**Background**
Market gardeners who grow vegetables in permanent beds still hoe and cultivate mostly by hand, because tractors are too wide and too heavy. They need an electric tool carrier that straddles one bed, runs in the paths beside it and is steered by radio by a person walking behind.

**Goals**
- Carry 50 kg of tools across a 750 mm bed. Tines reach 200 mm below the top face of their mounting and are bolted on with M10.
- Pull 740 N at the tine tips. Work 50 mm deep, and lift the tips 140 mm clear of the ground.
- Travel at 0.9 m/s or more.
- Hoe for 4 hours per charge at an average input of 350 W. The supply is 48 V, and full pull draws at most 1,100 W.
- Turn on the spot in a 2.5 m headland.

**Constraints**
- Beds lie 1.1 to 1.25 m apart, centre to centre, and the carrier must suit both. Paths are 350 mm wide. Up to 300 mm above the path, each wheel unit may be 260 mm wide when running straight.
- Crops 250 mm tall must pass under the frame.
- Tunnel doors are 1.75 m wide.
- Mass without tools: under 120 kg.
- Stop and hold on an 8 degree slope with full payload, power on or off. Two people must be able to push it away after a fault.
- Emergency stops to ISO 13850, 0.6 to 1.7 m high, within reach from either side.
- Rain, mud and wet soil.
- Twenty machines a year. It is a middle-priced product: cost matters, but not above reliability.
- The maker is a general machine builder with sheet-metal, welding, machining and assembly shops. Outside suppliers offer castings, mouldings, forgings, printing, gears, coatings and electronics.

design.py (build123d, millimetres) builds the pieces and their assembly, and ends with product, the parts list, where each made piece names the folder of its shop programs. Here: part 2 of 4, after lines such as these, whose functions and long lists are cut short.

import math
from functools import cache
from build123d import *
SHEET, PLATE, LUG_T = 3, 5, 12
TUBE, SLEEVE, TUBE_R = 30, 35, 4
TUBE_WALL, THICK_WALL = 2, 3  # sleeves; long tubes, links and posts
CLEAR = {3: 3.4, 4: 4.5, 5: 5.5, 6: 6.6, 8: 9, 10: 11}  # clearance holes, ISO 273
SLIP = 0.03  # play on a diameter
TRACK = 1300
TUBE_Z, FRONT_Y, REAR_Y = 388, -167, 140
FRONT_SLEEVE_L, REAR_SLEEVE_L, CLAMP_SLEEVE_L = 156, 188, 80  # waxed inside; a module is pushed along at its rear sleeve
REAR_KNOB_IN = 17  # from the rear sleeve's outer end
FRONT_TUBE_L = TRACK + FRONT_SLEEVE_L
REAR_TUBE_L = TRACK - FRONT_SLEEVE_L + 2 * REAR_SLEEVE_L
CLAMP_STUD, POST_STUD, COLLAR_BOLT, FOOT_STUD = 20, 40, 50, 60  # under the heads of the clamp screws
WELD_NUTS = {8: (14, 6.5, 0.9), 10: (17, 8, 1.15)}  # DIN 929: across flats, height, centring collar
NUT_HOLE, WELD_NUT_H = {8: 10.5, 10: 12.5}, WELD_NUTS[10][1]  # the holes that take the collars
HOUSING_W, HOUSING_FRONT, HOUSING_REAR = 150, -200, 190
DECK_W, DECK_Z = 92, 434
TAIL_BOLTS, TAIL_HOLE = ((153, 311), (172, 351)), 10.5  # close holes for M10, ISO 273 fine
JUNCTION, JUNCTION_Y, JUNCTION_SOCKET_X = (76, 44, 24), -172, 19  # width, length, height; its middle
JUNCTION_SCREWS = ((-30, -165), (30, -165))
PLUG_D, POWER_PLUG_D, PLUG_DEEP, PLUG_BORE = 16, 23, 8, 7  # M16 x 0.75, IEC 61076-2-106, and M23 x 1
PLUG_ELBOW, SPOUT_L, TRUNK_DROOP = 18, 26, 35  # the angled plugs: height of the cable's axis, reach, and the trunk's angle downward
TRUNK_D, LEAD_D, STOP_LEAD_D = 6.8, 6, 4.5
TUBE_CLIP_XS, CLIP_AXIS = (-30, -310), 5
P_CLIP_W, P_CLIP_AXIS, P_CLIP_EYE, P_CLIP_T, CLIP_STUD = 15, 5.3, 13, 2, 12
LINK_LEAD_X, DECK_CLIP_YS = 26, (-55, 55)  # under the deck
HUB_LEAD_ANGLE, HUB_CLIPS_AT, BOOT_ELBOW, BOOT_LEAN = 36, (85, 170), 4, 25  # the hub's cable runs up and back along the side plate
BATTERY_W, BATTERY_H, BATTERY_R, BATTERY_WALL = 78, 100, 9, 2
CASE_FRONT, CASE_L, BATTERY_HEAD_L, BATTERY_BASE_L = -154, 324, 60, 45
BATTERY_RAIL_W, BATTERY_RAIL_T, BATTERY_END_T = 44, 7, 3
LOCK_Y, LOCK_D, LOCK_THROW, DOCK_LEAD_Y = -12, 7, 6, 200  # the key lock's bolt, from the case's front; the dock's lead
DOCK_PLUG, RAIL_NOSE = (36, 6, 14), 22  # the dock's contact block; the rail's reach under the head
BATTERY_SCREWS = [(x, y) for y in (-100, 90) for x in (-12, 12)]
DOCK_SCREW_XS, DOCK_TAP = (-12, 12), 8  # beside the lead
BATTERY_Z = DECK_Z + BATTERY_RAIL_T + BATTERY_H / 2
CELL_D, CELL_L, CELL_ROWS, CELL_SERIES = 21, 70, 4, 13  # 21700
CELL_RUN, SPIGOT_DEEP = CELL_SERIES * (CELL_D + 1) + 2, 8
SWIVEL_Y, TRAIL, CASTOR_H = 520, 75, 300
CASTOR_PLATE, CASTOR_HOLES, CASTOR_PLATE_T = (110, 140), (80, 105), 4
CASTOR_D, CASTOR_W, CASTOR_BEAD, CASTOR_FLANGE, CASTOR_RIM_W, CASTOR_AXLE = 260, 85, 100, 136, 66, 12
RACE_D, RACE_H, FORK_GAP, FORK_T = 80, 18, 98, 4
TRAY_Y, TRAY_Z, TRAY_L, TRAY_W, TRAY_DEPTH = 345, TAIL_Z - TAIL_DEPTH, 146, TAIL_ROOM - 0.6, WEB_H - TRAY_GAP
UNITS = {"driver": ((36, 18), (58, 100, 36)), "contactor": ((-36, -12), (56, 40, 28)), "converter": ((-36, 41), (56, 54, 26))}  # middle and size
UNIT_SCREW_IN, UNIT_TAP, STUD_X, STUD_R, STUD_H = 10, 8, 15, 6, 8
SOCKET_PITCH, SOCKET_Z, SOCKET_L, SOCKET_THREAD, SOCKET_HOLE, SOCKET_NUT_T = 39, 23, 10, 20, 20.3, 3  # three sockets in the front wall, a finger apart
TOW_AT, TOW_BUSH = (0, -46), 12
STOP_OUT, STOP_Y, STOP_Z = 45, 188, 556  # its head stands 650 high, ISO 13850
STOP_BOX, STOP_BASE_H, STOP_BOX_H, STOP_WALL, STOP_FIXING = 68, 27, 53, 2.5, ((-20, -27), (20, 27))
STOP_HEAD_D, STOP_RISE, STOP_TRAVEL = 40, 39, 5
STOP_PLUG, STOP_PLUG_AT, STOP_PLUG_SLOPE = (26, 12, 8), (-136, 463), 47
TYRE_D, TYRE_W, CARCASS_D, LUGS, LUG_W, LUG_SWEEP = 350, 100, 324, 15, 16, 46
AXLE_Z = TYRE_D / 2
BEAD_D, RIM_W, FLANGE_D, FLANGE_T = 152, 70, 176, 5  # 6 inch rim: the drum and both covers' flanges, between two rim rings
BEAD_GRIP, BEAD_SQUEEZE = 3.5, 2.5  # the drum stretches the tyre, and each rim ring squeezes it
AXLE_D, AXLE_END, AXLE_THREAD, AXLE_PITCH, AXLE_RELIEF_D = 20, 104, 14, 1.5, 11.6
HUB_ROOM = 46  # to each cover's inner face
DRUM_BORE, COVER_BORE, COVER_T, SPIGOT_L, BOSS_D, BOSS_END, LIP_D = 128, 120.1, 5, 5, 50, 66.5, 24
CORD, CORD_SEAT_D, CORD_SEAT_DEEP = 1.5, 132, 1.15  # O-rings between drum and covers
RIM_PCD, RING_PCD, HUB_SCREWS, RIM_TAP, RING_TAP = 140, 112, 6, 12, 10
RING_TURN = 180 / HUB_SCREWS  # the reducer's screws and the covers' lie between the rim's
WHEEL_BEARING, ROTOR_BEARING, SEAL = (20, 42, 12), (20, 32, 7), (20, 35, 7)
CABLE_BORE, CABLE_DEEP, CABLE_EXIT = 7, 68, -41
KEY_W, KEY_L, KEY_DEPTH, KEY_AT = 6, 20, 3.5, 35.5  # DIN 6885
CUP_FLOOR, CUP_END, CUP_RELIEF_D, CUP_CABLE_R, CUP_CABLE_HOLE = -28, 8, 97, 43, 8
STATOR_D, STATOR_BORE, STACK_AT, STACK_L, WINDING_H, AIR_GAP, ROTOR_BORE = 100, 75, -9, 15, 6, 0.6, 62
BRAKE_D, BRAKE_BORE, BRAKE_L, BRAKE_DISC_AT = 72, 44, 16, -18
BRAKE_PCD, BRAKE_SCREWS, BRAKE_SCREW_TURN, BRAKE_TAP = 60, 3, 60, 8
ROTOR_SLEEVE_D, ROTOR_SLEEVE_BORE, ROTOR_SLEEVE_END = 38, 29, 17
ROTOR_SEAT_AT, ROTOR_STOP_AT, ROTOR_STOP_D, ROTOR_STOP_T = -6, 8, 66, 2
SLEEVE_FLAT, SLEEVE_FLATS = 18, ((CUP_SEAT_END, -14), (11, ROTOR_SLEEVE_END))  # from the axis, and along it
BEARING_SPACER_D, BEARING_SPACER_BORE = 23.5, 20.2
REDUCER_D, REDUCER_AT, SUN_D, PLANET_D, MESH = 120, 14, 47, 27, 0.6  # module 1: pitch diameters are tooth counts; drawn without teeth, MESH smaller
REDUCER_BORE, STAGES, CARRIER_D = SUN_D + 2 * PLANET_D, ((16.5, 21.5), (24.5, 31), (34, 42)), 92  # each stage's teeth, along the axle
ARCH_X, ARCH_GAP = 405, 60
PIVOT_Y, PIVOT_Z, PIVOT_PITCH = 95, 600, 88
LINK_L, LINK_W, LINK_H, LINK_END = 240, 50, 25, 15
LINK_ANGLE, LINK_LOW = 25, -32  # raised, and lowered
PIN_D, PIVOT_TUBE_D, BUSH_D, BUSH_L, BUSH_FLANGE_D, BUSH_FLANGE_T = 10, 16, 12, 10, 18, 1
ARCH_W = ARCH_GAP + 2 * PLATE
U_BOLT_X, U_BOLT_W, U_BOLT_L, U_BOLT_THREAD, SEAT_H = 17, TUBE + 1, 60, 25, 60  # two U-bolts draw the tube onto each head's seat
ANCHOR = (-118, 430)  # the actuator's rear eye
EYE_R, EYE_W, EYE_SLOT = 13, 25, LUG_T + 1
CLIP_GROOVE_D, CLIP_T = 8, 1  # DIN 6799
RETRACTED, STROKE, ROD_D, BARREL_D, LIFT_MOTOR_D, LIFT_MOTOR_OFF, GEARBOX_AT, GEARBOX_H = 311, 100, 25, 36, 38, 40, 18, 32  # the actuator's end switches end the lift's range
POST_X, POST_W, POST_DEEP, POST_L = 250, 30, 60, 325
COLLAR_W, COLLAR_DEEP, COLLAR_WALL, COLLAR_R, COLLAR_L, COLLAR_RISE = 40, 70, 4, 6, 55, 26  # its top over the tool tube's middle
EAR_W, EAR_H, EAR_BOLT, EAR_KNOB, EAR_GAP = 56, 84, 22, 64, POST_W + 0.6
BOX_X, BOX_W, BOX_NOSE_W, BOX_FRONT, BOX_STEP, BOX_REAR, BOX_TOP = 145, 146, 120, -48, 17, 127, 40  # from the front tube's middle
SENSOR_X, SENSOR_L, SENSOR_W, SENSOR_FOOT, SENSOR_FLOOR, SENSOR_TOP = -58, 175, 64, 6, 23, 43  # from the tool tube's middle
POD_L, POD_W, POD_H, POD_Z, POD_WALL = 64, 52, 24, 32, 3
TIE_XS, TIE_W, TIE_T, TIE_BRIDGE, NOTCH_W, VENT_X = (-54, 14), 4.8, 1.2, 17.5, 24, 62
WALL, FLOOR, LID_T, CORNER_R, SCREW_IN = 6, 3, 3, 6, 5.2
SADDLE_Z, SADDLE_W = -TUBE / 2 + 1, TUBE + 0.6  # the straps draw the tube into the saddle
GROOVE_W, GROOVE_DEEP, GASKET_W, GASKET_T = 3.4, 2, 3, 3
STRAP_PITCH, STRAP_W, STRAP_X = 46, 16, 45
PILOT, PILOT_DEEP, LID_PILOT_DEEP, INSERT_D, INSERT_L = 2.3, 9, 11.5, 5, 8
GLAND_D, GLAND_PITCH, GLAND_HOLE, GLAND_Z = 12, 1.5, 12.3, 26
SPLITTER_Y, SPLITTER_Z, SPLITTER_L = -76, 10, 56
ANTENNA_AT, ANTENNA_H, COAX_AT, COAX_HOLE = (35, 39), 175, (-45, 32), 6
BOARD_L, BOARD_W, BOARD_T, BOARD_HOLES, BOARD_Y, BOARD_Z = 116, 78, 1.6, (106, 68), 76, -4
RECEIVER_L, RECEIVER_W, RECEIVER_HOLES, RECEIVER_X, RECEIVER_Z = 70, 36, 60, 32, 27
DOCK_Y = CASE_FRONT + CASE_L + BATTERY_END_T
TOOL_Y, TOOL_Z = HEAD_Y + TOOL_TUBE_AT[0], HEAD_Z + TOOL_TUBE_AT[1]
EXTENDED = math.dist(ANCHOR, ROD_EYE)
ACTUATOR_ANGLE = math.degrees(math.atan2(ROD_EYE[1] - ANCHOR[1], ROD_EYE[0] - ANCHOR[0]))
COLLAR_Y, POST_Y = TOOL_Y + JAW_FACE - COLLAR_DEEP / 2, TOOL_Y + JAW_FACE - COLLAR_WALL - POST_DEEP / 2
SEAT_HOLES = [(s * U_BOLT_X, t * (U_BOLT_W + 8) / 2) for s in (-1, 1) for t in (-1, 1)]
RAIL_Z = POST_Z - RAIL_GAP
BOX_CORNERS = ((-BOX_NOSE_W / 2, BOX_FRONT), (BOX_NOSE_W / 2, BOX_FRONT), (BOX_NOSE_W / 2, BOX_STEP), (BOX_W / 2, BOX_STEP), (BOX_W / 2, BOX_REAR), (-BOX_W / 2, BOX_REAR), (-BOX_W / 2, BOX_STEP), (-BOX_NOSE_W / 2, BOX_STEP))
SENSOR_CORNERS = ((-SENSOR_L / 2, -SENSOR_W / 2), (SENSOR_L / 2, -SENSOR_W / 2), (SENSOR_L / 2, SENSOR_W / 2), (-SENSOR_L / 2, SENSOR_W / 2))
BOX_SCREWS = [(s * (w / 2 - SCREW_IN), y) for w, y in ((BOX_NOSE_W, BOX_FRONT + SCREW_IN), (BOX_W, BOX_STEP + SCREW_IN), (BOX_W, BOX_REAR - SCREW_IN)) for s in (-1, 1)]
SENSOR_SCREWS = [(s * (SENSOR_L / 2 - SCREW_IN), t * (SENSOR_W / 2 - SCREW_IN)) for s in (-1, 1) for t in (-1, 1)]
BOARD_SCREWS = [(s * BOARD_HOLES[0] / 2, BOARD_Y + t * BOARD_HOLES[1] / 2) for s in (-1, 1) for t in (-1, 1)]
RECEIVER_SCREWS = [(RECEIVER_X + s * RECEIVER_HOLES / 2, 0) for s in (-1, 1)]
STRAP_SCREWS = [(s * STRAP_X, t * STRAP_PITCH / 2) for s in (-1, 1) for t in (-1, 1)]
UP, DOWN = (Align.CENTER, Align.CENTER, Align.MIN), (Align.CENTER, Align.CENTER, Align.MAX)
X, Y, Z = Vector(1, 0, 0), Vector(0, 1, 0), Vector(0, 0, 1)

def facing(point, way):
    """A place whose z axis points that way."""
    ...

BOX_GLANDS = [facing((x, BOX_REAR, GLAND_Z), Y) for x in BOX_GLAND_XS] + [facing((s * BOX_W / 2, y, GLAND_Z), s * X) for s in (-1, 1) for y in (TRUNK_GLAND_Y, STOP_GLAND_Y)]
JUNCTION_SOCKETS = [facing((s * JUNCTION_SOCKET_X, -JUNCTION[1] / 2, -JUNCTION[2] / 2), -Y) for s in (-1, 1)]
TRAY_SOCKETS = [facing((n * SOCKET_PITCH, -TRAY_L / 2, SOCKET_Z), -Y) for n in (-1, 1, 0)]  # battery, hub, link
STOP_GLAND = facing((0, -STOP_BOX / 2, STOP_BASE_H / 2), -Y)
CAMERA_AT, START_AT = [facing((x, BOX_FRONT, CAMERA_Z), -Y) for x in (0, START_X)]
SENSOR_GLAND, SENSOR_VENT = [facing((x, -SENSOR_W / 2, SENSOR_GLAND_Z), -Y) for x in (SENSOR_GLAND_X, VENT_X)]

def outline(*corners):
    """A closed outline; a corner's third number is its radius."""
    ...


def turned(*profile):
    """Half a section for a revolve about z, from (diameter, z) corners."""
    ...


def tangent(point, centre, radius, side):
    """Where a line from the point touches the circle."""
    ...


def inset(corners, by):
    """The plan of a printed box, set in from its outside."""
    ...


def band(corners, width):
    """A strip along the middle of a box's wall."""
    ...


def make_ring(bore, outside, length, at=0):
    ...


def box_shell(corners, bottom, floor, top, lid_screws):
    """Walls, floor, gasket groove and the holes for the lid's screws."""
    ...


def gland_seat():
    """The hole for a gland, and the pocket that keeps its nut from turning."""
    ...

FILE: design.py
def make_control_box():
    with BuildPart() as box:
        add(box_shell(BOX_CORNERS, SADDLE_Z, SADDLE_Z + FLOOR, BOX_TOP, BOX_SCREWS))
        with BuildSketch(Plane.XY.offset(SADDLE_Z)):  # saddle for the tube
            add(inset(BOX_CORNERS, 0))
            Rectangle(2 * BOX_W, SADDLE_W + 2 * FLOOR, mode=Mode.INTERSECT)
        extrude(amount=TUBE / 2 + FLOOR - SADDLE_Z)
        with Locations(*[(x, y, SADDLE_Z) for x, y in STRAP_SCREWS]):
            Cylinder(INSERT_D + 0.5, INSERT_L + 5, align=UP)
            Cylinder(INSERT_D / 2, INSERT_L + 2.5, align=UP, mode=Mode.SUBTRACT)
        Box(2 * BOX_W, SADDLE_W, TUBE, mode=Mode.SUBTRACT)
        with Locations(*[(x, y, BOARD_Z) for x, y in BOARD_SCREWS]):
            Cylinder(3.5, BOARD_Z - SADDLE_Z - 1, align=DOWN)
            Hole(PILOT / 2, PILOT_DEEP - 0.2)
        with Locations(*BOX_GLANDS, CAMERA_AT, START_AT):
            add(gland_seat(), mode=Mode.SUBTRACT)
    return box.part


def make_sensor_housing():
    root = SENSOR_L / 2
    with BuildPart() as housing:
        with BuildSketch(Plane.XY.offset(POD_Z - POD_H / 2)):  # pod for the satellite antenna
            add(outline((root + 4, -POD_W / 2, 3), (root + POD_L, -POD_W / 2, 22), (root + POD_L, POD_W / 2, 22), (root + 4, POD_W / 2, 3)))
        extrude(amount=POD_H)
        fillet(housing.edges().group_by(Axis.Z)[0] + housing.edges().group_by(Axis.Z)[-1], 2.5)
        with Locations((root + 2, 0, POD_Z)):
            Box(8, POD_W - 12, POD_H - 6)
        add(box_shell(SENSOR_CORNERS, SENSOR_FOOT, SENSOR_FLOOR, SENSOR_TOP, SENSOR_SCREWS))
        Box(SENSOR_L, SADDLE_W, TUBE, mode=Mode.SUBTRACT)
        with Locations(*[(x, 0, TIE_BRIDGE + 3) for x in TIE_XS]):  # each tie runs over a bridge and down two notches
            Box(TIE_W + 3, SENSOR_W, 3, align=DOWN, mode=Mode.SUBTRACT)
            with GridLocations(0, (SENSOR_W + SADDLE_W) / 2, 1, 2):
                Box(NOTCH_W, (SENSOR_W - SADDLE_W) / 2, TUBE, align=DOWN, mode=Mode.SUBTRACT)
        with Locations((root - WALL - 1, 0, POD_Z - 1)):
            Box(POD_L - 8, POD_W - 18, POD_H - 2 * POD_WALL - 4, align=(Align.MIN, Align.CENTER, Align.CENTER), mode=Mode.SUBTRACT)
        with Locations(*[(x, y, RECEIVER_Z) for x, y in RECEIVER_SCREWS]):
            Cylinder(3.5, RECEIVER_Z - SENSOR_FLOOR + 1, align=DOWN)
            Hole(PILOT / 2, PILOT_DEEP)
        with Locations(SENSOR_GLAND, SENSOR_VENT):
            add(gland_seat(), mode=Mode.SUBTRACT)
    return housing.part


def flat_lid(corners, screws):
    with BuildPart() as lid:
        extrude(inset(corners, 0), amount=LID_T)
        with Locations(*[(x, y, LID_T) for x, y in screws]):
            Hole(CLEAR[3] / 2)
    return lid.part


def make_control_lid():
    with BuildPart() as lid:
        add(flat_lid(BOX_CORNERS, BOX_SCREWS))
        with Locations((*ANTENNA_AT, LID_T)):
            Hole(CLEAR[4] / 2)
        with Locations((*COAX_AT, LID_T)):
            Hole(COAX_HOLE / 2)
    return lid.part


def make_sensor_lid():
    return flat_lid(SENSOR_CORNERS, SENSOR_SCREWS)


def make_control_gasket():
    with BuildPart() as gasket:
        extrude(band(BOX_CORNERS, GASKET_W), amount=GASKET_T)
    return gasket.part


def make_sensor_gasket():
    with BuildPart() as gasket:
        extrude(band(SENSOR_CORNERS, GASKET_W), amount=GASKET_T)
    return gasket.part


def make_strap():
    with BuildPart() as strap:
        with BuildSketch():
            SlotCenterToCenter(STRAP_PITCH, STRAP_W, rotation=90)
            with GridLocations(0, STRAP_PITCH, 1, 2):
                Circle(CLEAR[4] / 2, mode=Mode.SUBTRACT)
        extrude(amount=SHEET)
    return strap.part


def make_control_board():
    with BuildPart() as board:
        with BuildSketch():
            RectangleRounded(BOARD_L, BOARD_W, 2)
            with GridLocations(*BOARD_HOLES, 2, 2):
                Circle(3.2 / 2, mode=Mode.SUBTRACT)
        extrude(amount=BOARD_T)
    return board.part


# Bought: wheels


def tyre_lug(s):
    """One bar of the chevron, on the side s, standing toward -x."""
    crown, side, lead, half = CARCASS_D / 2, TYRE_W / 2, LUG_SWEEP / 2, LUG_W / 2
    with BuildPart() as lug:
        extrude(Plane.YZ * outline((lead - half, -s * 5), (lead + half, -s * 5), (half - lead / 2, s * 28), (half - lead, s * 55), (-half - lead, s * 55), (-half - lead / 2, s * 28)), amount=-TYRE_D)
        extrude(Plane.XZ * outline((40 - crown, -s * 6), (40 - crown, s * (side - 5)), (9 - crown, s * side), (-TYRE_D / 2 - 3, s * (side - 22)), (-TYRE_D / 2 - 3, -s * 6)), amount=LUG_SWEEP, both=True, mode=Mode.INTERSECT)
        Cylinder(TYRE_D / 2, 2 * TYRE_W, mode=Mode.INTERSECT)
    return lug.part


def make_drive_tyre():
    side, rim = TYRE_W / 2 - 2, RIM_W / 2 + FLANGE_T + BEAD_SQUEEZE
    lugs = {s: tyre_lug(s) for s in (-1, 1)}
    with BuildPart() as tyre:
        revolve(turned((BEAD_D - BEAD_GRIP, -rim), (FLANGE_D + 2, -rim), (FLANGE_D + 30, -side, 15), (CARCASS_D, -side, 27), (CARCASS_D, side, 27), (FLANGE_D + 30, side, 15), (FLANGE_D + 2, rim), (BEAD_D - BEAD_GRIP, rim)), Axis.Z)
        for s, lug in lugs.items():
            with PolarLocations(0, LUGS, (s + 1) * 90 / LUGS):
                add(lug)
    return tyre.part


def make_castor_plate():
    crown = CASTOR_PLATE_T + RACE_H
    with BuildPart() as plate:
        with BuildSketch():
            RectangleRounded(*CASTOR_PLATE, 10)
            with GridLocations(*CASTOR_HOLES, 2, 2):
                Circle(CLEAR[10] / 2, mode=Mode.SUBTRACT)
        extrude(amount=-CASTOR_PLATE_T)
        # upper ball race and riveted king pin
        revolve(turned((0, -1), (RACE_D - 16, -1), (RACE_D - 16, -CASTOR_PLATE_T), (RACE_D - 4, 0.2 - crown + RACE_H / 2), (16, 0.2 - crown + RACE_H / 2), (16, -crown - FORK_T - 0.2), (28, -crown - FORK_T - 0.2), (22, -crown - FORK_T - 4), (0, -crown - FORK_T - 4)), Axis.Z)
    return plate.part


def make_castor_fork():
    top, axle, half = -CASTOR_PLATE_T - RACE_H, (TRAIL, CASTOR_D / 2 - CASTOR_H), FORK_GAP / 2
    front, rear = (-RACE_D / 2, top - 12), (RACE_D / 2, top - 12)
    with BuildPart() as fork:
        extrude(Plane.XZ * outline((-half - FORK_T, -CASTOR_H), (-half - FORK_T, top, 10), (half + FORK_T, top, 10), (half + FORK_T, -CASTOR_H), (half, -CASTOR_H), (half, top - FORK_T, 6), (-half, top - FORK_T, 6), (-half, -CASTOR_H)), amount=CASTOR_D, both=True)
        with BuildSketch(Plane.YZ):
            add(outline((-RACE_D / 2, top), front, tangent(front, axle, 17, 1), tangent(rear, axle, 17, -1), rear, (RACE_D / 2, top)))
            with Locations(axle):
                Circle(17)
        extrude(amount=CASTOR_D, both=True, mode=Mode.INTERSECT)
        with Locations((0, 0, top)):
            Cone(RACE_D / 2 - 0.5, RACE_D / 2 - 2, RACE_H / 2, align=UP)  # lower ball race
            Cylinder(16.2 / 2, 2 * RACE_H, mode=Mode.SUBTRACT)
        with Locations(facing((4, *axle), X)):
            Cylinder(CASTOR_AXLE / 2, FORK_GAP + 2 * FORK_T + 24)
        for s, high in ((-1, 8), (1, 12)):  # the axle bolt's head and nut
            with BuildSketch(Plane(facing((s * (half + FORK_T), *axle), s * X))):
                RegularPolygon(18 / 2, 6, major_radius=False)
            extrude(amount=high)
    return fork.part


def make_castor_rim():
    half = CASTOR_RIM_W / 2
    side = [(CASTOR_BEAD, half), (CASTOR_FLANGE, half), (CASTOR_FLANGE, half + 4, 1.5), (CASTOR_BEAD - 6, half + 4, 4), (CASTOR_BEAD - 20, 12, 4), (46, 12, 3), (42, half + 6), (20, half + 6), (20, FORK_GAP / 2 - 0.2), (CASTOR_AXLE + 0.1, FORK_GAP / 2 - 0.2)]
    with BuildPart() as rim:
        revolve(turned(*side, *[(d, -z, *r) for d, z, *r in side[::-1]]), Axis.Z)
    return rim.part


def make_castor_tyre():
    half, side, flange = CASTOR_RIM_W / 2, CASTOR_W / 2, CASTOR_FLANGE + 1
    with BuildPart() as tyre:
        revolve(turned((CASTOR_BEAD, -half), (flange, -half), (flange + 26, -side, 14), (CASTOR_D, -side, 32), (CASTOR_D, side, 32), (flange + 26, side, 14), (flange, half), (CASTOR_BEAD, half)), Axis.Z)
        with BuildSketch(Plane.XZ):
            with Locations(((CASTOR_D + CASTOR_BEAD) / 4, 0)):
                Ellipse((CASTOR_D - CASTOR_BEAD) / 4 - 7, side - 9)  # air
            with Locations(*[(CASTOR_D / 2 - drop, s * z) for z, drop in ((6, 0), (17, 0.7), (27, 4.5)) for s in (-1, 1)]):
                Rectangle(6, 2.5)  # tread grooves
        revolve(axis=Axis.Z, mode=Mode.SUBTRACT)
    return tyre.part


# Bought: inside the hub


def make_stator_stack():
    with BuildPart() as stack:
        add(eased(make_ring(STATOR_BORE, STATOR_D, STACK_L, STACK_AT), STATOR_D))
        with Locations((0, 0, STACK_AT)):
            with PolarLocations(STATOR_BORE / 2, 24):
                Box(2.4, 1.2, STACK_L, align=UP, mode=Mode.SUBTRACT)  # slot mouths
    return stack.part


def make_stator_windings():
    outer, inner = STATOR_D - 5, STATOR_BORE + 2.6
    with BuildPart() as windings:
        for face, s in ((STACK_AT, -1), (STACK_AT + STACK_L, 1)):
            revolve(turned((inner, face), (outer, face), (outer, face + s * WINDING_H, 2), (inner, face + s * WINDING_H, 2)), Axis.Z)
            with Locations((0, 0, face + s * WINDING_H)):
                with PolarLocations((outer + inner) / 4, 24):
                    Box(12, 1.2, WINDING_H, mode=Mode.SUBTRACT)  # between the coils
    return windings.part


def make_hall_board():
    with BuildPart() as board:
        add(make_ring(STATOR_BORE + 3, STATOR_D - 9, 1.2, STACK_AT - WINDING_H - 1.2))
        Box(STATOR_D, STATOR_D, STATOR_D, align=(Align.MIN, Align.CENTER, Align.CENTER), mode=Mode.SUBTRACT)
    return board.part


def make_motor_rotor():
    outer = STATOR_BORE - 2 * AIR_GAP
    with BuildPart() as rotor:
        add(eased(make_ring(ROTOR_BORE, outer, STACK_L + 4, STACK_AT - 2), ROTOR_BORE))
        with Locations((0, 0, STACK_AT - 2)):
            with PolarLocations(outer / 2, 28):
                Box(6, 0.5, STACK_L + 4, align=UP, mode=Mode.SUBTRACT)  # between the magnets
    return rotor.part


def make_brake_body():
    with BuildPart() as brake:
        add(make_ring(BRAKE_BORE, BRAKE_D, BRAKE_L, CUP_FLOOR))
        add(make_ring(BRAKE_BORE, BRAKE_D - 9, 3.4, BRAKE_DISC_AT - 0.2), mode=Mode.SUBTRACT)  # between armature and end plate
        with Locations((BRAKE_D / 2, 0, CUP_FLOOR + BRAKE_L)):  # way for the encoder's lead
            Box(8, 4, BRAKE_L, align=DOWN, mode=Mode.SUBTRACT)
            Box(22, 4, 3, align=DOWN, mode=Mode.SUBTRACT)
        with Locations(facing((0, 0, CUP_FLOOR), -Z)):
            with PolarLocations(BRAKE_PCD / 2, BRAKE_SCREWS, BRAKE_SCREW_TURN):
                Hole(4 / 2, BRAKE_TAP)
    return brake.part


def make_brake_disc():
    with BuildPart() as disc:
        add(make_ring(ROTOR_SLEEVE_D, BRAKE_D - 10, 3, BRAKE_DISC_AT))
        with Locations((0, SLEEVE_FLAT + 1, BRAKE_DISC_AT)):
            Box(14, 2, 3, align=UP)  # the bore's flat
    return disc.part


def make_encoder_ring():
    return make_ring(ROTOR_SLEEVE_D + 0.2, ROTOR_BORE - 4, 2, ROTOR_SEAT_AT - 2)


def make_encoder_head():
    with BuildPart() as head:
        with Locations((BRAKE_BORE / 2 + 4, 0, CUP_FLOOR + BRAKE_L)):
            Box(7, 12, 3.4, align=UP)
    return head.part


def make_reducer_ring():
    mouth, wall = SUN_D + 1, REDUCER_AT + 2
    with BuildPart() as ring:
        revolve(turned((mouth, REDUCER_AT), (REDUCER_D - 1, REDUCER_AT), (REDUCER_D, REDUCER_AT + 0.5), (REDUCER_D, HUB_ROOM - 0.5), (REDUCER_D - 1, HUB_ROOM), (REDUCER_BORE, HUB_ROOM), (REDUCER_BORE, wall), (mouth, wall)), Axis.Z)
        with Locations((0, 0, HUB_ROOM)):
            with PolarLocations(RING_PCD / 2, HUB_SCREWS, RING_TURN):
                Hole(5 / 2, RING_TAP)
    return ring.part


def make_reducer_sun():
    seat, web, end = ROTOR_STOP_AT + ROTOR_STOP_T, ROTOR_SLEEVE_END + 0.4, STAGES[0][1]
    with BuildPart() as sun:
        revolve(turned((ROTOR_SLEEVE_D, seat + 0.5), (ROTOR_SLEEVE_D + 1, seat), (SUN_D - MESH, seat), (SUN_D - MESH, end), (26, end), (26, web), (ROTOR_SLEEVE_D, web)), Axis.Z)
        with Locations((0, SLEEVE_FLAT + 1, web)):
            Box(14, 2, web - SLEEVE_FLATS[1][0] - 0.5, align=DOWN)  # the bore's flat
    return sun.part


def make_reducer_carrier():
    """The keyed last carrier; the planets, and the two carriers that turn with the next stage's sun, are drawn in one with it"""
    hub, step, plate = 34, STAGES[0][1] + 0.5, STAGES[-1][1] + 0.5
    with BuildPart() as carrier:
        revolve(turned((AXLE_D, ROTOR_SLEEVE_END), (BEARING_SPACER_D, ROTOR_SLEEVE_END), (BEARING_SPACER_D, step), (hub, step), (hub, plate), (CARRIER_D, plate), (CARRIER_D, HUB_ROOM - 1), (27, HUB_ROOM - 1), (27, HUB_ROOM), (AXLE_D, HUB_ROOM)), Axis.Z)
        for (_, before), (start, end) in zip(STAGES, STAGES[1:]):
            add(make_ring(hub + 2, CARRIER_D, start - before - 1, before + 0.5))
            add(make_ring(hub + 2, SUN_D - MESH, end - start + 1, start - 1))
        for start, end in STAGES:
            with Locations((0, 0, start)):
                with PolarLocations((SUN_D + PLANET_D) / 2, 4):
                    Cylinder((PLANET_D - MESH) / 2, end - start, align=UP)
                    Cylinder(5, HUB_ROOM - 2 - start, align=UP)  # pins
        Box(KEY_W, AXLE_D + 2 * (KEY_W - KEY_DEPTH + 0.3), 2 * HUB_ROOM, mode=Mode.SUBTRACT)  # two keyways
    return carrier.part


def eased(part, diameter, by=0.3):
    """The edges of one diameter are broken, to clear the corner at a shoulder."""
    with BuildPart() as piece:
        add(part)
        chamfer(piece.edges().filter_by(GeomType.CIRCLE).filter_by(lambda edge: abs(2 * edge.radius - diameter) < 1e-3), by)
    return piece.part


def make_inner_ring(size, outside):
    return eased(make_ring(size[0], outside, size[2]), size[0])


def make_outer_ring(size, inside):
    with BuildPart() as ring:
        add(eased(make_ring(inside + 0.1, size[1], size[2]), size[1]))
        for z in (0, size[2] - 0.3):  # the seals lie below the faces
            add(make_ring(inside, (inside + size[1]) / 2 + 1.5, 0.3, z), mode=Mode.SUBTRACT)
    return ring.part


def make_shaft_seal():
    bore, outside, wide = SEAL
    with BuildPart() as seal:
        revolve(turned((bore + 3, 0), (outside - 1, 0), (outside, 0.7), (outside, wide - 0.7), (outside - 1, wide), (outside - 4, wide), (outside - 4, 2), (bore + 4.4, 2), (bore + 4.4, wide - 0.4), (bore + 3.2, wide - 0.4), (bore - 0.4, 5), (bore + 2.8, 2), (bore - 0.2, 0.6), (bore - 0.2, 0.2)), Axis.Z)
    return seal.part


def make_key():
    with BuildPart() as key:
        with BuildSketch():
            SlotOverall(KEY_L, KEY_W)
        extrude(amount=KEY_W)
        chamfer(key.edges().group_by(Axis.Z)[0] + key.edges().group_by(Axis.Z)[-1], 0.3)
    return key.part


def make_o_ring():
    with BuildPart() as ring:
        Torus((DRUM_BORE + CORD) / 2, CORD / 2)
    return ring.part


def make_cable_boot():
    """An elbow gland, screwed on the axle's end; its spout leans back toward the side plate."""
    with BuildPart() as boot:
        revolve(turned((0, 10), (20, 10, 5), (20, -PLUG_DEEP), (0, -PLUG_DEEP)), Axis.Z)
        with Locations(Pos(0, 0, BOOT_ELBOW) * Rot(0, 90 + BOOT_LEAN, 0)):
            Cylinder(11 / 2, SPOUT_L, align=UP)
            with Locations((0, 0, SPOUT_L)):
                Cylinder(14 / 2, 10, align=DOWN)  # its nut grips the cable
                Hole(CABLE_BORE / 2, SPOUT_L)
        Cylinder(AXLE_THREAD / 2, PLUG_DEEP, align=DOWN, mode=Mode.SUBTRACT)
        Cylinder(CABLE_BORE / 2, BOOT_ELBOW + 3, align=UP, mode=Mode.SUBTRACT)
    return boot.part


# Bought: actuator, along y from its rear eye, motor on top


def make_actuator_housing():
    nose = RETRACTED - 34
    with BuildPart() as housing:
        with BuildSketch(Plane.XZ.offset(-GEARBOX_AT)):
            with Locations((0, LIFT_MOTOR_OFF / 2)):
                SlotCenterToCenter(LIFT_MOTOR_OFF, LIFT_MOTOR_D + 6, rotation=90)
        extrude(amount=-GEARBOX_H)
        fillet(housing.edges().group_by(Axis.Y)[0] + housing.edges().group_by(Axis.Y)[-1], 2.5)
        Box(EYE_W, GEARBOX_AT, 2 * EYE_R - 2, align=(Align.CENTER, Align.MIN, Align.CENTER))
        with Locations(facing((0, 0, 0), X)):
            Cylinder(EYE_R - 1, EYE_W)
            Hole(PIN_D / 2 + 0.05)
        Box(EYE_SLOT, 2 * GEARBOX_AT - 2, 3 * EYE_R, mode=Mode.SUBTRACT)
        with Locations(facing((0, GEARBOX_AT + GEARBOX_H, 0), Y)):
            Cylinder(BARREL_D / 2, nose - GEARBOX_AT - GEARBOX_H, align=UP)
        with Locations(facing((0, nose, 0), Y)):
            Cylinder(BARREL_D / 2 + 1.5, 14, align=DOWN)  # wiper cap
            Hole(ROD_D / 2 + 0.1, nose - GEARBOX_AT - GEARBOX_H)
    return housing.part


def make_actuator_motor():
    with BuildPart() as motor:
        with Locations(facing((0, GEARBOX_AT + GEARBOX_H, LIFT_MOTOR_OFF), Y)):
            Cylinder(LIFT_MOTOR_D / 2, 90, align=UP)
        fillet(motor.edges().group_by(Axis.Y)[-1], 3)
    return motor.part


def make_actuator_rod():
    """Its origin is its own eye."""
    with BuildPart() as rod:
        with Locations(facing((0, EYE_R, 0), Y)):
            Cylinder(ROD_D / 2, RETRACTED + EYE_R - GEARBOX_AT - GEARBOX_H - 2, align=DOWN)
        with Locations((0, -7, 0)):
            Box(EYE_W, 40, ROD_D)  # fork head
        fillet(rod.edges().filter_by(Axis.X).group_by(Axis.Y)[-1], 2)
        Box(EYE_SLOT, 46, 2 * ROD_D, mode=Mode.SUBTRACT)
        with Locations(facing((0, 0, 0), X)):
            Hole(PIN_D / 2)
    return rod.part


# Bought: battery and electrics


def battery_section(grow):
    with BuildSketch() as section:
        RectangleRounded(BATTERY_W + 2 * grow, BATTERY_H + 2 * grow, BATTERY_R + grow)
    return section.sketch


def make_battery_case():
    with BuildPart() as case:
        with BuildSketch(Plane.XZ):
            add(battery_section(0))
            add(battery_section(-BATTERY_WALL), mode=Mode.SUBTRACT)
            with GridLocations(BATTERY_W + 38, 52, 2, 2):
                Circle(20, mode=Mode.SUBTRACT)  # flutes along both sides
            for s in (-1, 1):  # lips that hook under the rail
                lip, floor = BATTERY_RAIL_W / 2 + 0.1, -BATTERY_H / 2
                add(outline(*[(s * (lip + x), floor - z) for x, z in ((0, 0), (0, 3.6), (-3, 3.6), (-3, 6), (2, 6), (2, 0))]))
        extrude(amount=-CASE_L)
    return case.part


def battery_cap(length):
    """Reaches toward -y from its face, and lies on the rail."""
    with BuildPart() as cap:
        extrude(Plane.XZ * battery_section(1), amount=length)
        fillet(cap.edges().group_by(Axis.Y)[0], 6)
        with Locations((0, 0, -BATTERY_H / 2)):
            Box(BATTERY_RAIL_W + 2, 2 * length, 2, align=DOWN, mode=Mode.SUBTRACT)
        with Locations(*[(x, -10, BATTERY_H / 2) for x in (-22, 0, 22)]):
            Box(12, 16, 4, align=UP)  # hinge and catch bosses
    return cap.part


def make_battery_head():
    with BuildPart() as head:
        add(battery_cap(BATTERY_HEAD_L))
        extrude(Plane.XZ * battery_section(-BATTERY_WALL), amount=-SPIGOT_DEEP)
        extrude(Plane.XZ.offset(-SPIGOT_DEEP) * battery_section(-2 * BATTERY_WALL), amount=BATTERY_HEAD_L, mode=Mode.SUBTRACT)
        with BuildSketch(Plane.XZ.offset(BATTERY_HEAD_L)):  # recess of the folding handle
            RectangleRounded(BATTERY_W - 16, BATTERY_H - 22, 8)
            RectangleRounded(BATTERY_W - 22, BATTERY_H - 28, 5, mode=Mode.SUBTRACT)
        extrude(amount=-2, mode=Mode.SUBTRACT)
        with Locations(*[facing((-BATTERY_W / 2, y, z), -X) for y, z in ((LOCK_Y - 4, -26), (-34, 18))]):
            Cylinder(10, 4, align=UP)  # key lock and capped charging socket
        with Locations(facing((0, LOCK_Y, -BATTERY_H / 2), -Z)):  # guide of the lock's bolt
            Cylinder(LOCK_D, 4 * LOCK_THROW, align=DOWN)
            Hole(LOCK_D / 2 + 0.1, 3 * LOCK_THROW)
    return head.part


def make_battery_bolt():  # the key throws it into the rail
    with BuildPart() as bolt:
        with Locations((0, LOCK_Y, 1 - LOCK_THROW - BATTERY_H / 2)):
            Cylinder(LOCK_D / 2, 3 * LOCK_THROW - 1, align=UP)
        chamfer(bolt.edges().group_by(Axis.Z)[0], 1)
    return bolt.part


def make_battery_end():  # closes the pack and takes the dock's contacts
    with BuildPart() as end:
        extrude(Plane.XZ * battery_section(0), amount=-BATTERY_END_T)
        extrude(Plane.XZ * battery_section(-BATTERY_WALL), amount=SPIGOT_DEEP)
        with Locations((0, BATTERY_END_T, 0)):
            Box(*[size + 0.4 for size in DOCK_PLUG], align=(Align.CENTER, Align.MAX, Align.CENTER), mode=Mode.SUBTRACT)
    return end.part


def make_battery_base():
    """The dock, which stays on the rail."""
    length = BATTERY_BASE_L - BATTERY_END_T
    with BuildPart() as base:
        add(battery_cap(length))
        extrude(Plane.XZ.offset(4) * battery_section(-2 * BATTERY_WALL), amount=length - 12, mode=Mode.SUBTRACT)
        Box(*DOCK_PLUG, align=(Align.CENTER, Align.MIN, Align.CENTER))
        with Locations(facing((0, DOCK_Y - DOCK_LEAD_Y, -BATTERY_H / 2), -Z)):
            Hole(LEAD_D / 2 + 1, DOCK_TAP)  # lead exit
            with Locations(*[(x, 0) for x in DOCK_SCREW_XS]):
                Cylinder(5, DOCK_TAP + 2, align=DOWN)
                Hole(4 / 2, DOCK_TAP)
    return base.part


def make_battery_rail():
    length = RAIL_NOSE + CASE_L + BATTERY_BASE_L - 6
    with BuildPart() as rail:
        with Locations((0, CASE_FRONT - RAIL_NOSE + length / 2, BATTERY_RAIL_T)):
            Box(BATTERY_RAIL_W - 7, length, BATTERY_RAIL_T, align=DOWN)
            Box(BATTERY_RAIL_W, length, 3.5, align=DOWN)
        for spots, diameter in ((BATTERY_SCREWS, 5), ([(0, CASE_FRONT + LOCK_Y)], LOCK_D + 0.2), ([(0, DOCK_LEAD_Y)], LEAD_D + 2), ([(x, DOCK_LEAD_Y) for x in DOCK_SCREW_XS], CLEAR[4])):
            with Locations(*spots):
                Hole(diameter / 2)
    return rail.part


def make_battery_cells():
    pitch = CELL_D + 1
    with BuildPart() as cells:
        with BuildSketch(Plane.YZ):
            with GridLocations(pitch, pitch - 0.5, CELL_SERIES, CELL_ROWS):
                Circle(CELL_D / 2)
        extrude(amount=CELL_L / 2, both=True)
        with GridLocations(CELL_L + 1, 0, 2, 1):
            Box(2, CELL_SERIES * pitch, BATTERY_H - 2 * BATTERY_WALL - 12)  # holders
        with GridLocations(0, CELL_SERIES * pitch, 1, 2):
            Box(CELL_L + 2, 2, BATTERY_H - 2 * BATTERY_WALL - 8)
            Box(CELL_L - 20, 2, BATTERY_H - 2 * BATTERY_WALL)  # end plates that bear on the case
    return cells.part


def make_battery_monitor():
    with BuildPart() as monitor:
        with BuildSketch(Plane.XZ):  # its frame fills the case up to its end
            add(battery_section(-BATTERY_WALL - 0.1))
            add(battery_section(-2 * BATTERY_WALL), mode=Mode.SUBTRACT)
        extrude(amount=CELL_RUN + 2 * SPIGOT_DEEP - CASE_L)
        with Locations((0, 12, 0)):
            Box(BATTERY_W - 7, BOARD_T, 60)
            Box(44, 8, 40)
    return monitor.part


def tray_unit(name):
    """A sealed case that gives its heat to the tray, with two tapped holes in its base."""
    size = UNITS[name][1]
    with BuildPart() as unit:
        Box(*size, align=UP)
        fillet(unit.edges().filter_by(Axis.Z), 3)
        with Locations(*[facing((0, s * (size[1] / 2 - UNIT_SCREW_IN), 0), -Z) for s in (-1, 1)]):
            Hole(4 / 2, UNIT_TAP)
    return unit.part


def finned_unit(name):
    wide, long, high = UNITS[name][1]
    with BuildPart() as unit:
        add(tray_unit(name))
        with Locations((0, 0, high)):
            with GridLocations(wide / 8, 0, 7, 1):
                Box(4, long, 3, align=DOWN, mode=Mode.SUBTRACT)
    return unit.part


def make_junction_box():
    with BuildPart() as junction:
        Box(*JUNCTION, align=DOWN)
        fillet(junction.edges().filter_by(Axis.Z), 3)
        with Locations(*JUNCTION_SOCKETS):
            Hole(PLUG_D / 2, PLUG_DEEP)
        with Locations(*[(x, y - JUNCTION_Y) for x, y in JUNCTION_SCREWS]):
            Hole(4 / 2, UNIT_TAP)
    return junction.part


def make_plug(d, length):
    with BuildPart() as plug:
        revolve(turned((PLUG_BORE, 1 - PLUG_DEEP), (d, 1 - PLUG_DEEP), (d, 0), (1.17 * d, 0), (1.17 * d, 9), (d, 9), (d, 0.7 * length), (10, length), (PLUG_BORE, length)), Axis.Z)
        with Locations((PLUG_BORE / 2, 0, 1 - PLUG_DEEP)):
            Box(3, 1.5, 5, align=UP, mode=Mode.SUBTRACT)  # keyway
    return plug.part

def make_angled_plug():
    with BuildPart() as plug:
        add(make_plug(PLUG_D, PLUG_ELBOW))
        with Locations((0, 0, PLUG_ELBOW)):
            Cylinder(PLUG_D / 2 - 0.5, PLUG_D)
            with Locations(facing((SPOUT_L, 0, 0), X)):
                Cylinder(6, SPOUT_L, align=DOWN)
                Hole(PLUG_BORE / 2, SPOUT_L)
        fillet(plug.edges().group_by(Axis.Z)[-1], 1.5)
    return plug.part


def make_socket(d):
    with BuildPart() as socket:
        back = -SHEET - 2 * SOCKET_NUT_T
        revolve(turned((0, back), (SOCKET_THREAD, back), (SOCKET_THREAD, 0), (26, 0), (26, 3), (d + 3, 3), (d + 3, SOCKET_L), (d, SOCKET_L), (d, SOCKET_L - PLUG_DEEP), (0, SOCKET_L - PLUG_DEEP)), Axis.Z)
    return socket.part


def make_tow_switch():
    """Its lever hangs under the tray."""
    with BuildPart() as switch:
        revolve(turned((0, SHEET + 13), (18, SHEET + 13), (18, SHEET), (TOW_BUSH, SHEET), (TOW_BUSH, -8), (5, -8), (6, -22, 2), (0, -22)), Axis.Z)
    return switch.part


def make_start_button():
    with BuildPart() as button:
        revolve(turned((0, -18), (GLAND_D, -18), (GLAND_D, 0), (18, 0), (18, 2), (16, 3), (11, 3), (11, 2), (10, 2), (10, 3.5, 1), (0, 3.5)), Axis.Z)
    return button.part


def make_p_clip():
    """The cable runs along y; band and lining are drawn in one"""
    with BuildPart() as clip:
        with BuildSketch(Plane.XZ):
            Rectangle(P_CLIP_EYE + 7, P_CLIP_T, align=(Align.MIN, Align.MIN))
            with Locations((0, P_CLIP_AXIS)):
                Circle(P_CLIP_AXIS)
                Circle(LEAD_D / 2, mode=Mode.SUBTRACT)
        extrude(amount=P_CLIP_W / 2, both=True)
        fillet(clip.edges().filter_by(Axis.Z).group_by(Axis.X)[-1], 5)
        with Locations((P_CLIP_EYE, 0)):
            Hole(8 / 2)
    return clip.part


def make_splitter():
    with BuildPart() as splitter:
        revolve(turned((6, 0), (9, 0), (14, 10), (14, 34), (11, 36), (20, 42, 4), (20, SPLITTER_L - 4, 4), (14, SPLITTER_L), (9, SPLITTER_L), (6, 34)), Axis.Z)
    return splitter.part


def make_cable_clip():
    """The cables run along x."""
    with BuildPart() as clip:
        Box(20, 20, 1.5, align=UP)
        with BuildSketch(Plane.YZ):
            with Locations((0, CLIP_AXIS)):
                SlotOverall(2 * TRUNK_D + 3, TRUNK_D + 2.6)
                SlotOverall(2 * TRUNK_D + 0.4, TRUNK_D, mode=Mode.SUBTRACT)
        extrude(amount=4, both=True)
    return clip.part


def make_contactor():
    with BuildPart() as contactor:
        add(tray_unit("contactor"))
        with Locations(*[(s * STUD_X, 0, UNITS["contactor"][1][2]) for s in (-1, 1)]):
            Cylinder(STUD_R, STUD_H, align=UP)  # studs under their boots
    return contactor.part


def stop_shell(bottom, top, floor):
    with BuildPart() as shell:
        with BuildSketch(Plane.XY.offset(bottom)):
            RectangleRounded(STOP_BOX, STOP_BOX, 5)
        extrude(amount=top - bottom)
        with BuildSketch(Plane.XY.offset(floor)):
            RectangleRounded(STOP_BOX - 2 * STOP_WALL, STOP_BOX - 2 * STOP_WALL, 5 - STOP_WALL)
        extrude(amount=top - bottom - STOP_WALL, mode=Mode.SUBTRACT)
    return shell.part


def make_stop_base():
    with BuildPart() as base:
        add(stop_shell(0, STOP_BASE_H, STOP_WALL))
        with Locations(*STOP_FIXING):
            Hole(CLEAR[4] / 2)
        with Locations(STOP_GLAND):
            Cylinder(GLAND_D - 2, 9, align=DOWN)
            Hole(GLAND_D / 2, 9)
    return base.part


def make_stop_body():
    """The station's lid, with the button's collar."""
    with BuildPart() as body:
        add(stop_shell(STOP_BASE_H, STOP_BOX_H, STOP_BASE_H))
        fillet(body.edges().group_by(Axis.Z)[-1], 2)
        with Locations((0, 0, STOP_BOX_H)):
            with GridLocations(STOP_BOX - 13, STOP_BOX - 13, 2, 2):
                Hole(3, 1.5)  # sunk lid screws
        revolve(turned((18.2, STOP_BOX_H), (29.5, STOP_BOX_H), (29.5, STOP_BOX_H + 11, 1.2), (18.2, STOP_BOX_H + 11)), Axis.Z)
    return body.part


def make_stop_head():
    with BuildPart() as head:
        revolve(turned((0, STOP_TRAVEL), (18, STOP_TRAVEL), (18, 20), (STOP_HEAD_D, 20, 1.5), (STOP_HEAD_D, STOP_RISE, 9), (0, STOP_RISE)), Axis.Z)
    return head.part


def make_stop_contacts():
    with BuildPart() as contacts:
        with Locations((0, 0, -STOP_WALL)):
            Box(29.5, 29.5, 12, align=DOWN)
        with Locations((0, -5, -STOP_WALL), (0, 5, -STOP_WALL)):
            Box(38, 9.7, STOP_BOX_H - 3 * STOP_WALL, align=DOWN)
    return contacts.part


def make_stop_plug():
    long, wide, high = STOP_PLUG
    with BuildPart() as plug:
        Box(long, wide, high, align=UP)
        fillet(plug.edges().filter_by(Axis.X).group_by(Axis.Z)[-1], 2.5)
        with Locations((0, 0, high)):
            Box(0.6, wide, 1, align=DOWN, mode=Mode.SUBTRACT)  # where its halves meet
    return plug.part


def make_gland():
    with BuildPart() as gland:
        revolve(turned((7, -8), (GLAND_D, -8), (GLAND_D, 5.5), (16.7, 5.5), (16.7, 17), (12, 22), (7, 22)), Axis.Z)
        with BuildSketch():
            RegularPolygon(15 / 2, 6, major_radius=False)
            Circle(7 / 2, mode=Mode.SUBTRACT)
        extrude(amount=3.5)
    return gland.part


def make_vent():
    with BuildPart() as vent:
        revolve(turned((6, -7), (GLAND_D, -7), (GLAND_D, 0), (16, 0), (16, 5, 1.5), (0, 5), (0, 2), (6, 2)), Axis.Z)
    return vent.part


def make_tie():
    """Round the tube and the housing's bridge."""
    side, low = SADDLE_W / 2, -TUBE / 2
    with BuildPart() as tie:
        with BuildSketch(Plane.YZ):
            add(outline(*[(y * (side + TIE_T), z, radius + TIE_T) for y, z, radius in ((-1, low - TIE_T, TUBE_R), (1, low - TIE_T, TUBE_R), (1, TIE_BRIDGE + TIE_T, 0), (-1, TIE_BRIDGE + TIE_T, 0))]))
            add(outline((-side, low, TUBE_R), (side, low, TUBE_R), (side, TIE_BRIDGE), (-side, TIE_BRIDGE)), mode=Mode.SUBTRACT)
        extrude(amount=TIE_W / 2, both=True)
        with Locations((0, side, 0)):
            Box(8, 6, 7, align=(Align.CENTER, Align.MIN, Align.CENTER))
    return tie.part


def make_harness_tie():
    """Round the front tube and the cables on its +y face."""
    half, bulge = TUBE / 2, TUBE / 2 + CLIP_AXIS + TRUNK_D / 2

    def loop(grow):
        return outline(*[(y + math.copysign(grow, y), s * (z + grow), radius + grow) for s, way in ((1, 1), (-1, -1)) for y, z, radius in ((-half, half, TUBE_R), (half, half, TUBE_R), (bulge, TRUNK_D, 2))[::way]])

    with BuildPart() as tie:
        extrude(Plane.YZ * (loop(TIE_T) - loop(0)), amount=TIE_W / 2, both=True)
        with Locations((0, 0, half)):
            Box(8, 7, 6, align=UP)
    return tie.part


def make_camera():
    with BuildPart() as camera:
        revolve(turned((0, -18), (GLAND_D, -18), (GLAND_D, 0), (24, 0), (24, 5), (20, 7), (14, 7), (12, 5), (0, 6)), Axis.Z)
    return camera.part


def make_antenna():
    with BuildPart() as antenna:
        revolve(turned((0, 9), (4, 9), (4, 0), (28, 0), (28, 4), (11, 13), (9, 55), (5, 62), (5, ANTENNA_H - 10), (7, ANTENNA_H - 10), (7, ANTENNA_H, 2), (0, ANTENNA_H)), Axis.Z)
    return antenna.part


def make_grommet():
    with BuildPart() as grommet:
        revolve(turned((2.5, -LID_T - 1.5), (6.6, -LID_T - 1.5), (7.6, -LID_T), (COAX_HOLE, -LID_T), (COAX_HOLE, 0), (12, 0), (12, 4, 2), (2.5, 4)), Axis.Z)
    return grommet.part


def make_receiver():
    with BuildPart() as receiver:
        Box(RECEIVER_L, RECEIVER_W, BOARD_T, align=UP)
        Box(22, 17, 4.5, align=UP)
        with GridLocations(RECEIVER_HOLES, 0, 2, 1):
            Hole(3.2 / 2)
    return receiver.part


def make_patch_antenna():
    with BuildPart() as patch:
        Box(30, 30, 2, align=UP)
        Box(25, 25, 6, align=UP)
    return patch.part


# Bought: fasteners and fittings

HEX = {6: (10, 4, 5.2, 7), 8: (13, 5.3, 6.8, 9.2), 10: (16, 6.4, 8.4, 11.4), 14: (21, 8.8, 12.8, 17)}  # across flats, head, nut, lock nut
BUTTON = {3: (5.7, 1.65, 2), 4: (7.6, 2.2, 2.5), 5: (9.5, 2.75, 3), 6: (10.5, 3.3, 4), 8: (14, 4.4, 5)}  # head, its height, key
SOCKET = {4: (7, 4, 3), 5: (8.5, 5, 4), 6: (10, 6, 5)}


@cache
def hexagon(flats, high):
    with BuildPart() as head:
        with BuildSketch():
            RegularPolygon(flats / 2, 6, major_radius=False)
        extrude(amount=high)
        revolve(turned((0, 0), (flats * 1.2, 0), (flats * 1.2, high - flats * 0.06), (flats * 0.98, high), (0, high)), Axis.Z, mode=Mode.INTERSECT)
    return head.part


def shank(d, length):
    return [(0, -length), (d * 0.82, -length), (d, d * 0.09 - length), (d, 0)]


def keyed_screw(profile, top, key):
    with BuildPart() as screw:
        revolve(turned(*profile, (0, top)), Axis.Z)
        with BuildSketch(Plane.XY.offset(top)):
            RegularPolygon(key / 2, 6, major_radius=False)
        extrude(amount=-0.55 * top, mode=Mode.SUBTRACT)
    return screw.part


def make_hex_bolt(d, length):
    with BuildPart() as bolt:
        add(hexagon(*HEX[d][:2]))
        revolve(turned(*shank(d, length), (0, 0)), Axis.Z)
    return bolt.part


def make_button_screw(d, length):
    head, high, key = BUTTON[d]
    return keyed_screw([*shank(d, length), (head, 0), (head, 0.2 * high), (0.8 * head, 0.68 * high), (0.5 * head, high)], high, key)


def make_cap_screw(d, length):
    head, high, key = SOCKET[d]
    return keyed_screw([*shank(d, length), (head, 0), (head, 0.9 * high), (0.9 * head, high)], high, key)


def make_shoulder_screw(length):  # ISO 7379
    return keyed_screw([(0, -length - 13), (7, -length - 13), (8, -length - 12.5), (8, -length), (PIN_D - SLIP, -length), (PIN_D - SLIP, 0), (16, 0), (16, 6.3), (14.6, 7)], 7, 5)


def make_tapping_screw(length):
    with BuildPart() as screw:
        revolve(turned((0, -length), (0.6, -length), (2.9, 2.3 - length), (2.9, 0), (5.5, 0), (5.5, 1.3), (3.6, 2.4), (0, 2.4)), Axis.Z)
        with Locations((0, 0, 2.4)):
            for turn in (0, 90):
                Box(2.8, 0.6, 1.4, rotation=(0, 0, turn), align=DOWN, mode=Mode.SUBTRACT)
    return screw.part


def make_nut(d, flats, high, collar=0):
    with BuildPart() as nut:
        add(hexagon(flats, high))
        if collar:
            revolve(turned((0, high), (0.94 * flats, high), (0.8 * flats, collar), (0, collar)), Axis.Z)
        Hole(d / 2)
    return nut.part


def make_weld_nut(d):
    flats, high, collar = WELD_NUTS[d]
    with BuildPart() as nut:
        add(make_nut(d, flats, high))
        add(make_ring(d, NUT_HOLE[d] - 0.1, collar, -collar))
    return nut.part


def make_weld_stud():
    with BuildPart() as stud:
        revolve(turned((0, 0), (7.5, 0), (7.5, 1), (5.3, 1), (5.3, 2), (6, 2), (6, CLIP_STUD - 0.6), (4.8, CLIP_STUD), (0, CLIP_STUD)), Axis.Z)
    return stud.part


def make_set_screw(d, length):
    with BuildPart() as screw:
        revolve(turned(*shank(d, length), (0, 0)), Axis.Z)
        with BuildSketch():
            RegularPolygon(d / 4, 6, major_radius=False)
        extrude(amount=-length / 2, mode=Mode.SUBTRACT)
    return screw.part


def make_u_bolt():
    """Round the tool tube, with its legs toward +y."""
    leg, back, tip = (U_BOLT_W + 8) / 2, -(TUBE + 8) / 2, U_BOLT_L - TUBE / 2
    with BuildPart() as bolt:
        with BuildLine(Plane.YZ) as path:
            FilletPolyline((tip, leg), (back, leg), (back, -leg), (tip, -leg), radius=7)
        with BuildSketch(Plane((0, tip, leg), z_dir=Y)):
            Circle(8 / 2)
        sweep(path=path.line)
        chamfer(bolt.edges().group_by(Axis.Y)[-1], 0.7)
    return bolt.part


def make_lock_nut(d):
    return make_nut(d, HEX[d][0], *HEX[d][2:])


def make_jam_nut():
    flats, high, edge = HEX[10][0], 5, 1
    with BuildPart() as nut:
        add(make_nut(10, flats, high))
        revolve(turned((0, 0), (flats, 0), (flats * 1.16, edge), (flats * 1.16, high), (0, high)), Axis.Z, mode=Mode.INTERSECT)
    return nut.part


def make_e_clip():
    with BuildPart() as clip:
        with BuildSketch():
            Circle(16 / 2)
            Circle(CLIP_GROOVE_D / 2, mode=Mode.SUBTRACT)
            add(outline((0, -3.3), (4, -3.3), (9, -5.5), (9, 5.5), (4, 3.3), (0, 3.3)), mode=Mode.SUBTRACT)
        extrude(amount=CLIP_T)
    return clip.part


def make_bush():
    with BuildPart() as bush:
        revolve(turned((PIN_D, BUSH_FLANGE_T), (BUSH_FLANGE_D, BUSH_FLANGE_T), (BUSH_FLANGE_D, 0), (BUSH_D, 0), (BUSH_D, BUSH_FLANGE_T - BUSH_L + 0.8), (BUSH_D - 0.9, BUSH_FLANGE_T - BUSH_L), (PIN_D, BUSH_FLANGE_T - BUSH_L)), Axis.Z)
    return bush.part


def make_wrapped_bush():
    with BuildPart() as bush:
        lower = [(PIN_D, 0.2), (PIN_D + 0.4, 0), (BUSH_D - 0.44, 0), (BUSH_D, 0.6)]
        revolve(turned(*lower, *[(d, LUG_T - z) for d, z in lower[::-1]]), Axis.Z)
        with Locations((0, -BUSH_D / 2, 0)):
            Box(0.2, BUSH_D, LUG_T, align=UP, mode=Mode.SUBTRACT)  # the joint
    return bush.part


KNOB_D, KNOB_H, KNOB_HUB, KNOB_NECK, KNOB_STEEL = 40, 26, 16, 13, 11  # DIN 6336


def make_knob():
    with BuildPart() as knob:
        with BuildSketch(Plane.XY.offset(KNOB_NECK)) as lobes:
            Circle(KNOB_D / 2)
            with PolarLocations(22.4, 7):
                Circle(6, mode=Mode.SUBTRACT)
            fillet(lobes.vertices(), 2.4)
        extrude(amount=KNOB_H - KNOB_NECK)
        with Locations((0, 0, KNOB_H - 36)):
            Sphere(36, mode=Mode.INTERSECT)
        Cylinder(KNOB_HUB / 2, KNOB_NECK, align=UP)
        Cylinder(KNOB_STEEL / 2, KNOB_NECK, align=UP, mode=Mode.SUBTRACT)
    return knob.part


def make_knob_stud(d, length):
    with BuildPart() as stud:
        revolve(turned(*shank(d, length), (KNOB_STEEL, 0), (KNOB_STEEL, KNOB_NECK), (0, KNOB_NECK)), Axis.Z)
    return stud.part


def make_tube_plug(wide, deep, wall, head=4):
    """With no head, it is the threaded insert. Its barbed ribs are drawn as they sit, pressed flat"""
    with BuildPart() as plug:
        with BuildSketch():
            RectangleRounded(wide - 2 * wall, deep - 2 * wall, TUBE_R - wall)
        extrude(amount=-13 if head else -20)
        if head:
            with BuildSketch():
                RectangleRounded(wide, deep, TUBE_R)
            extrude(amount=head)
            fillet(plug.edges().group_by(Axis.Z)[-1], 1.6)
            Box(wide - 2 * wall - 6, deep - 2 * wall - 6, 13, align=DOWN, mode=Mode.SUBTRACT)
        else:
            Hole(8 / 2)
    return plug.part


if __name__ == "__main__":
    SIDES = (-1, 1)  # left, right
    flip, about_x = Rot(180, 0, 0), Rot(0, 90, 0)
    modules = [Pos(s * TRACK / 2, 0, 0) for s in SIDES]
    hubs = [m * Pos(0, 0, AXLE_Z) * Rot(0, s * 90, 0) for s, m in zip(SIDES, modules)]
    hub_ends = [h * turn for h in hubs for turn in (Pos(), flip)]
    swivels = [m * Pos(0, SWIVEL_Y, CASTOR_H) for m in modules]
    castor_wheels = [m * Pos(0, SWIVEL_Y + TRAIL, CASTOR_D / 2) * about_x for m in modules]
    castor_bolts = [w * place for w in swivels for place in GridLocations(*CASTOR_HOLES, 2, 2)]
    batteries = [m * Pos(0, CASE_FRONT, BATTERY_Z) for m in modules]
    junctions, trays = [[m * Pos(0, y, z) for m in modules] for y, z in ((JUNCTION_Y, DECK_Z - SHEET), (TRAY_Y, TRAY_Z))]
    arches = [Pos(s * ARCH_X, 0, 0) for s in SIDES]
    stops = [a * Pos(s * (ARCH_W / 2 + STOP_OUT), STOP_Y, STOP_Z) for s, a in zip(SIDES, arches)]  # on the outer faces, within reach
    lower_links = [a * Pos(0, PIVOT_Y, PIVOT_Z) * Rot(LINK_ANGLE, 0, 0) for a in arches]
    upper_links = [Pos(0, 0, PIVOT_PITCH) * link for link in lower_links]
    pivots = [link * Pos(0, y, 0) * about_x for link in lower_links + upper_links for y in (0, LINK_L)]
    anchors = [a * Pos(0, *ANCHOR) * Rot(ACTUATOR_ANGLE, 0, 0) for a in arches]
    rod_eyes = [a * Pos(0, EXTENDED, 0) for a in anchors]
    posts = [Pos(s * POST_X, POST_Y, 0) for s in SIDES]
    box, sensor = Pos(BOX_X, FRONT_Y, TUBE_Z), Pos(SENSOR_X, TOOL_Y, TOOL_Z)
    tube_ends = [facing((s * length / 2, y, TUBE_Z), s * X) for y, length in ((REAR_Y, REAR_TUBE_L), (FRONT_Y, FRONT_TUBE_L)) for s in SIDES]

    # Sleeves, each with its clamp screw along +z
    front_sleeves = [m * Pos(0, FRONT_Y, TUBE_Z) * flip for m in modules]
    rear_sleeves = [m * Pos(0, REAR_Y, TUBE_Z) * Rot(0, 0, 90 - s * 90) * Pos((REAR_SLEEVE_L - FRONT_SLEEVE_L) / 2, 0, 0) for s, m in zip(SIDES, modules)]
    rear_clamps = [place * Pos(REAR_SLEEVE_L / 2 - REAR_KNOB_IN, 0, 0) for place in rear_sleeves]
    arch_front, arch_rear = [[a * Pos(0, y, TUBE_Z) * flip for a in arches] for y in (FRONT_Y, REAR_Y)]
    heads = [a * Pos(0, TOOL_Y, TOOL_Z) for a in arches]
    post_sleeves = [Pos(s * POST_X, TOOL_Y, TOOL_Z) for s in SIDES]
    collars = [Pos(s * POST_X, COLLAR_Y, TOOL_Z + COLLAR_RISE - COLLAR_L) for s in SIDES]
    collar_clamps = [p * facing((0, 0, TOOL_Z + COLLAR_RISE - COLLAR_L / 2), -X) for p in posts]
    clamps = front_sleeves + arch_rear + collar_clamps + rear_clamps + arch_front
    nut_seats = [place * Pos(0, 0, (COLLAR_W if n in (4, 5) else SLEEVE) / 2) for n, place in enumerate(clamps)]
    foot_clamps = [p * facing((0, 0, RAIL_Z + EAR_KNOB), X) for p in posts]
    on_tube, far_wall = Pos(0, 0, TUBE / 2 + CLAMP_STUD), THICK_WALL - POST_W / 2

    def side_on(x, y=0, z=0):
        """A plate drawn in y and z, with its left face at x."""
        return facing((x, y, z), X)

    def through_sides(spots, half, way=1):
        return [m * facing((s * half, y, z), s * way * X) for m in modules for s in SIDES for y, z in spots]

    def copies(piece, places):
        return [place * piece for place in places]

    def after(places, *moves):
        return [place * move for place in places for move in moves]

    def at_spots(place, spots, z, turn=Pos()):
        return [place * Pos(x, y, z) * turn for x, y in spots]

    def circle_of(diameter, count, z, start=0):
        return [Pos(0, 0, z) * spot for spot in PolarLocations(diameter / 2, count, start)]

    pin_seats = [(p, ARCH_W) for p in pivots] + [(e * about_x, EYE_W) for e in rod_eyes]
    tail_bolts = [m * side_on(0, y, z) for m in modules for y, z in TAIL_BOLTS]
    ring_screws = after(hubs, *circle_of(RING_PCD, HUB_SCREWS, HUB_ROOM + COVER_T, RING_TURN))
    units = {name: after(trays, Pos(*middle, SHEET)) for name, (middle, _) in UNITS.items()}
    power_sockets, hub_sockets, link_sockets = [after(trays, place) for place in TRAY_SOCKETS]
    # On each junction box the trunk takes the outer plug, and the actuator's lead the inner one
    trunk_plugs = [j * JUNCTION_SOCKETS[k] * Rot(0, 0, 90 + s * (90 + TRUNK_DROOP)) for k, (s, j) in enumerate(zip(SIDES, junctions))]
    lift_plugs = [j * JUNCTION_SOCKETS[1 - k] * Rot(0, 0, 90 + s * 90) for k, (s, j) in enumerate(zip(SIDES, junctions))]
    hub_leads = [m * facing((-s * HOUSING_W / 2, 0, AXLE_Z), -s * X) * Rot(0, 0, -s * HUB_LEAD_ANGLE) for s, m in zip(SIDES, modules)]  # x along the cable, z off the side plate
    p_clips = [lead * Pos(at, 0, 0) * Rot(0, 0, -s * 90) for s, lead in zip(SIDES, hub_leads) for at in HUB_CLIPS_AT]
    p_clips += after(modules, *[Pos(LINK_LEAD_X, y, DECK_Z - SHEET) * Rot(0, 180, 0) for y in DECK_CLIP_YS])
    clip_studs = after(p_clips, Pos(P_CLIP_EYE, 0, 0))
    u_bolt_nuts = after(heads, *[facing((x, TUBE / 2 + LUG_T, z), Y) for x, z in SEAT_HOLES])
    cap_tops = after(post_sleeves, Pos(0, 0, TUBE / 2 + LUG_T))
    stop_plugs = [a * facing((s * ARCH_GAP / 2, *STOP_PLUG_AT), -s * X) * Rot(0, 0, -s * STOP_PLUG_SLOPE) for s, a in zip(SIDES, arches)]
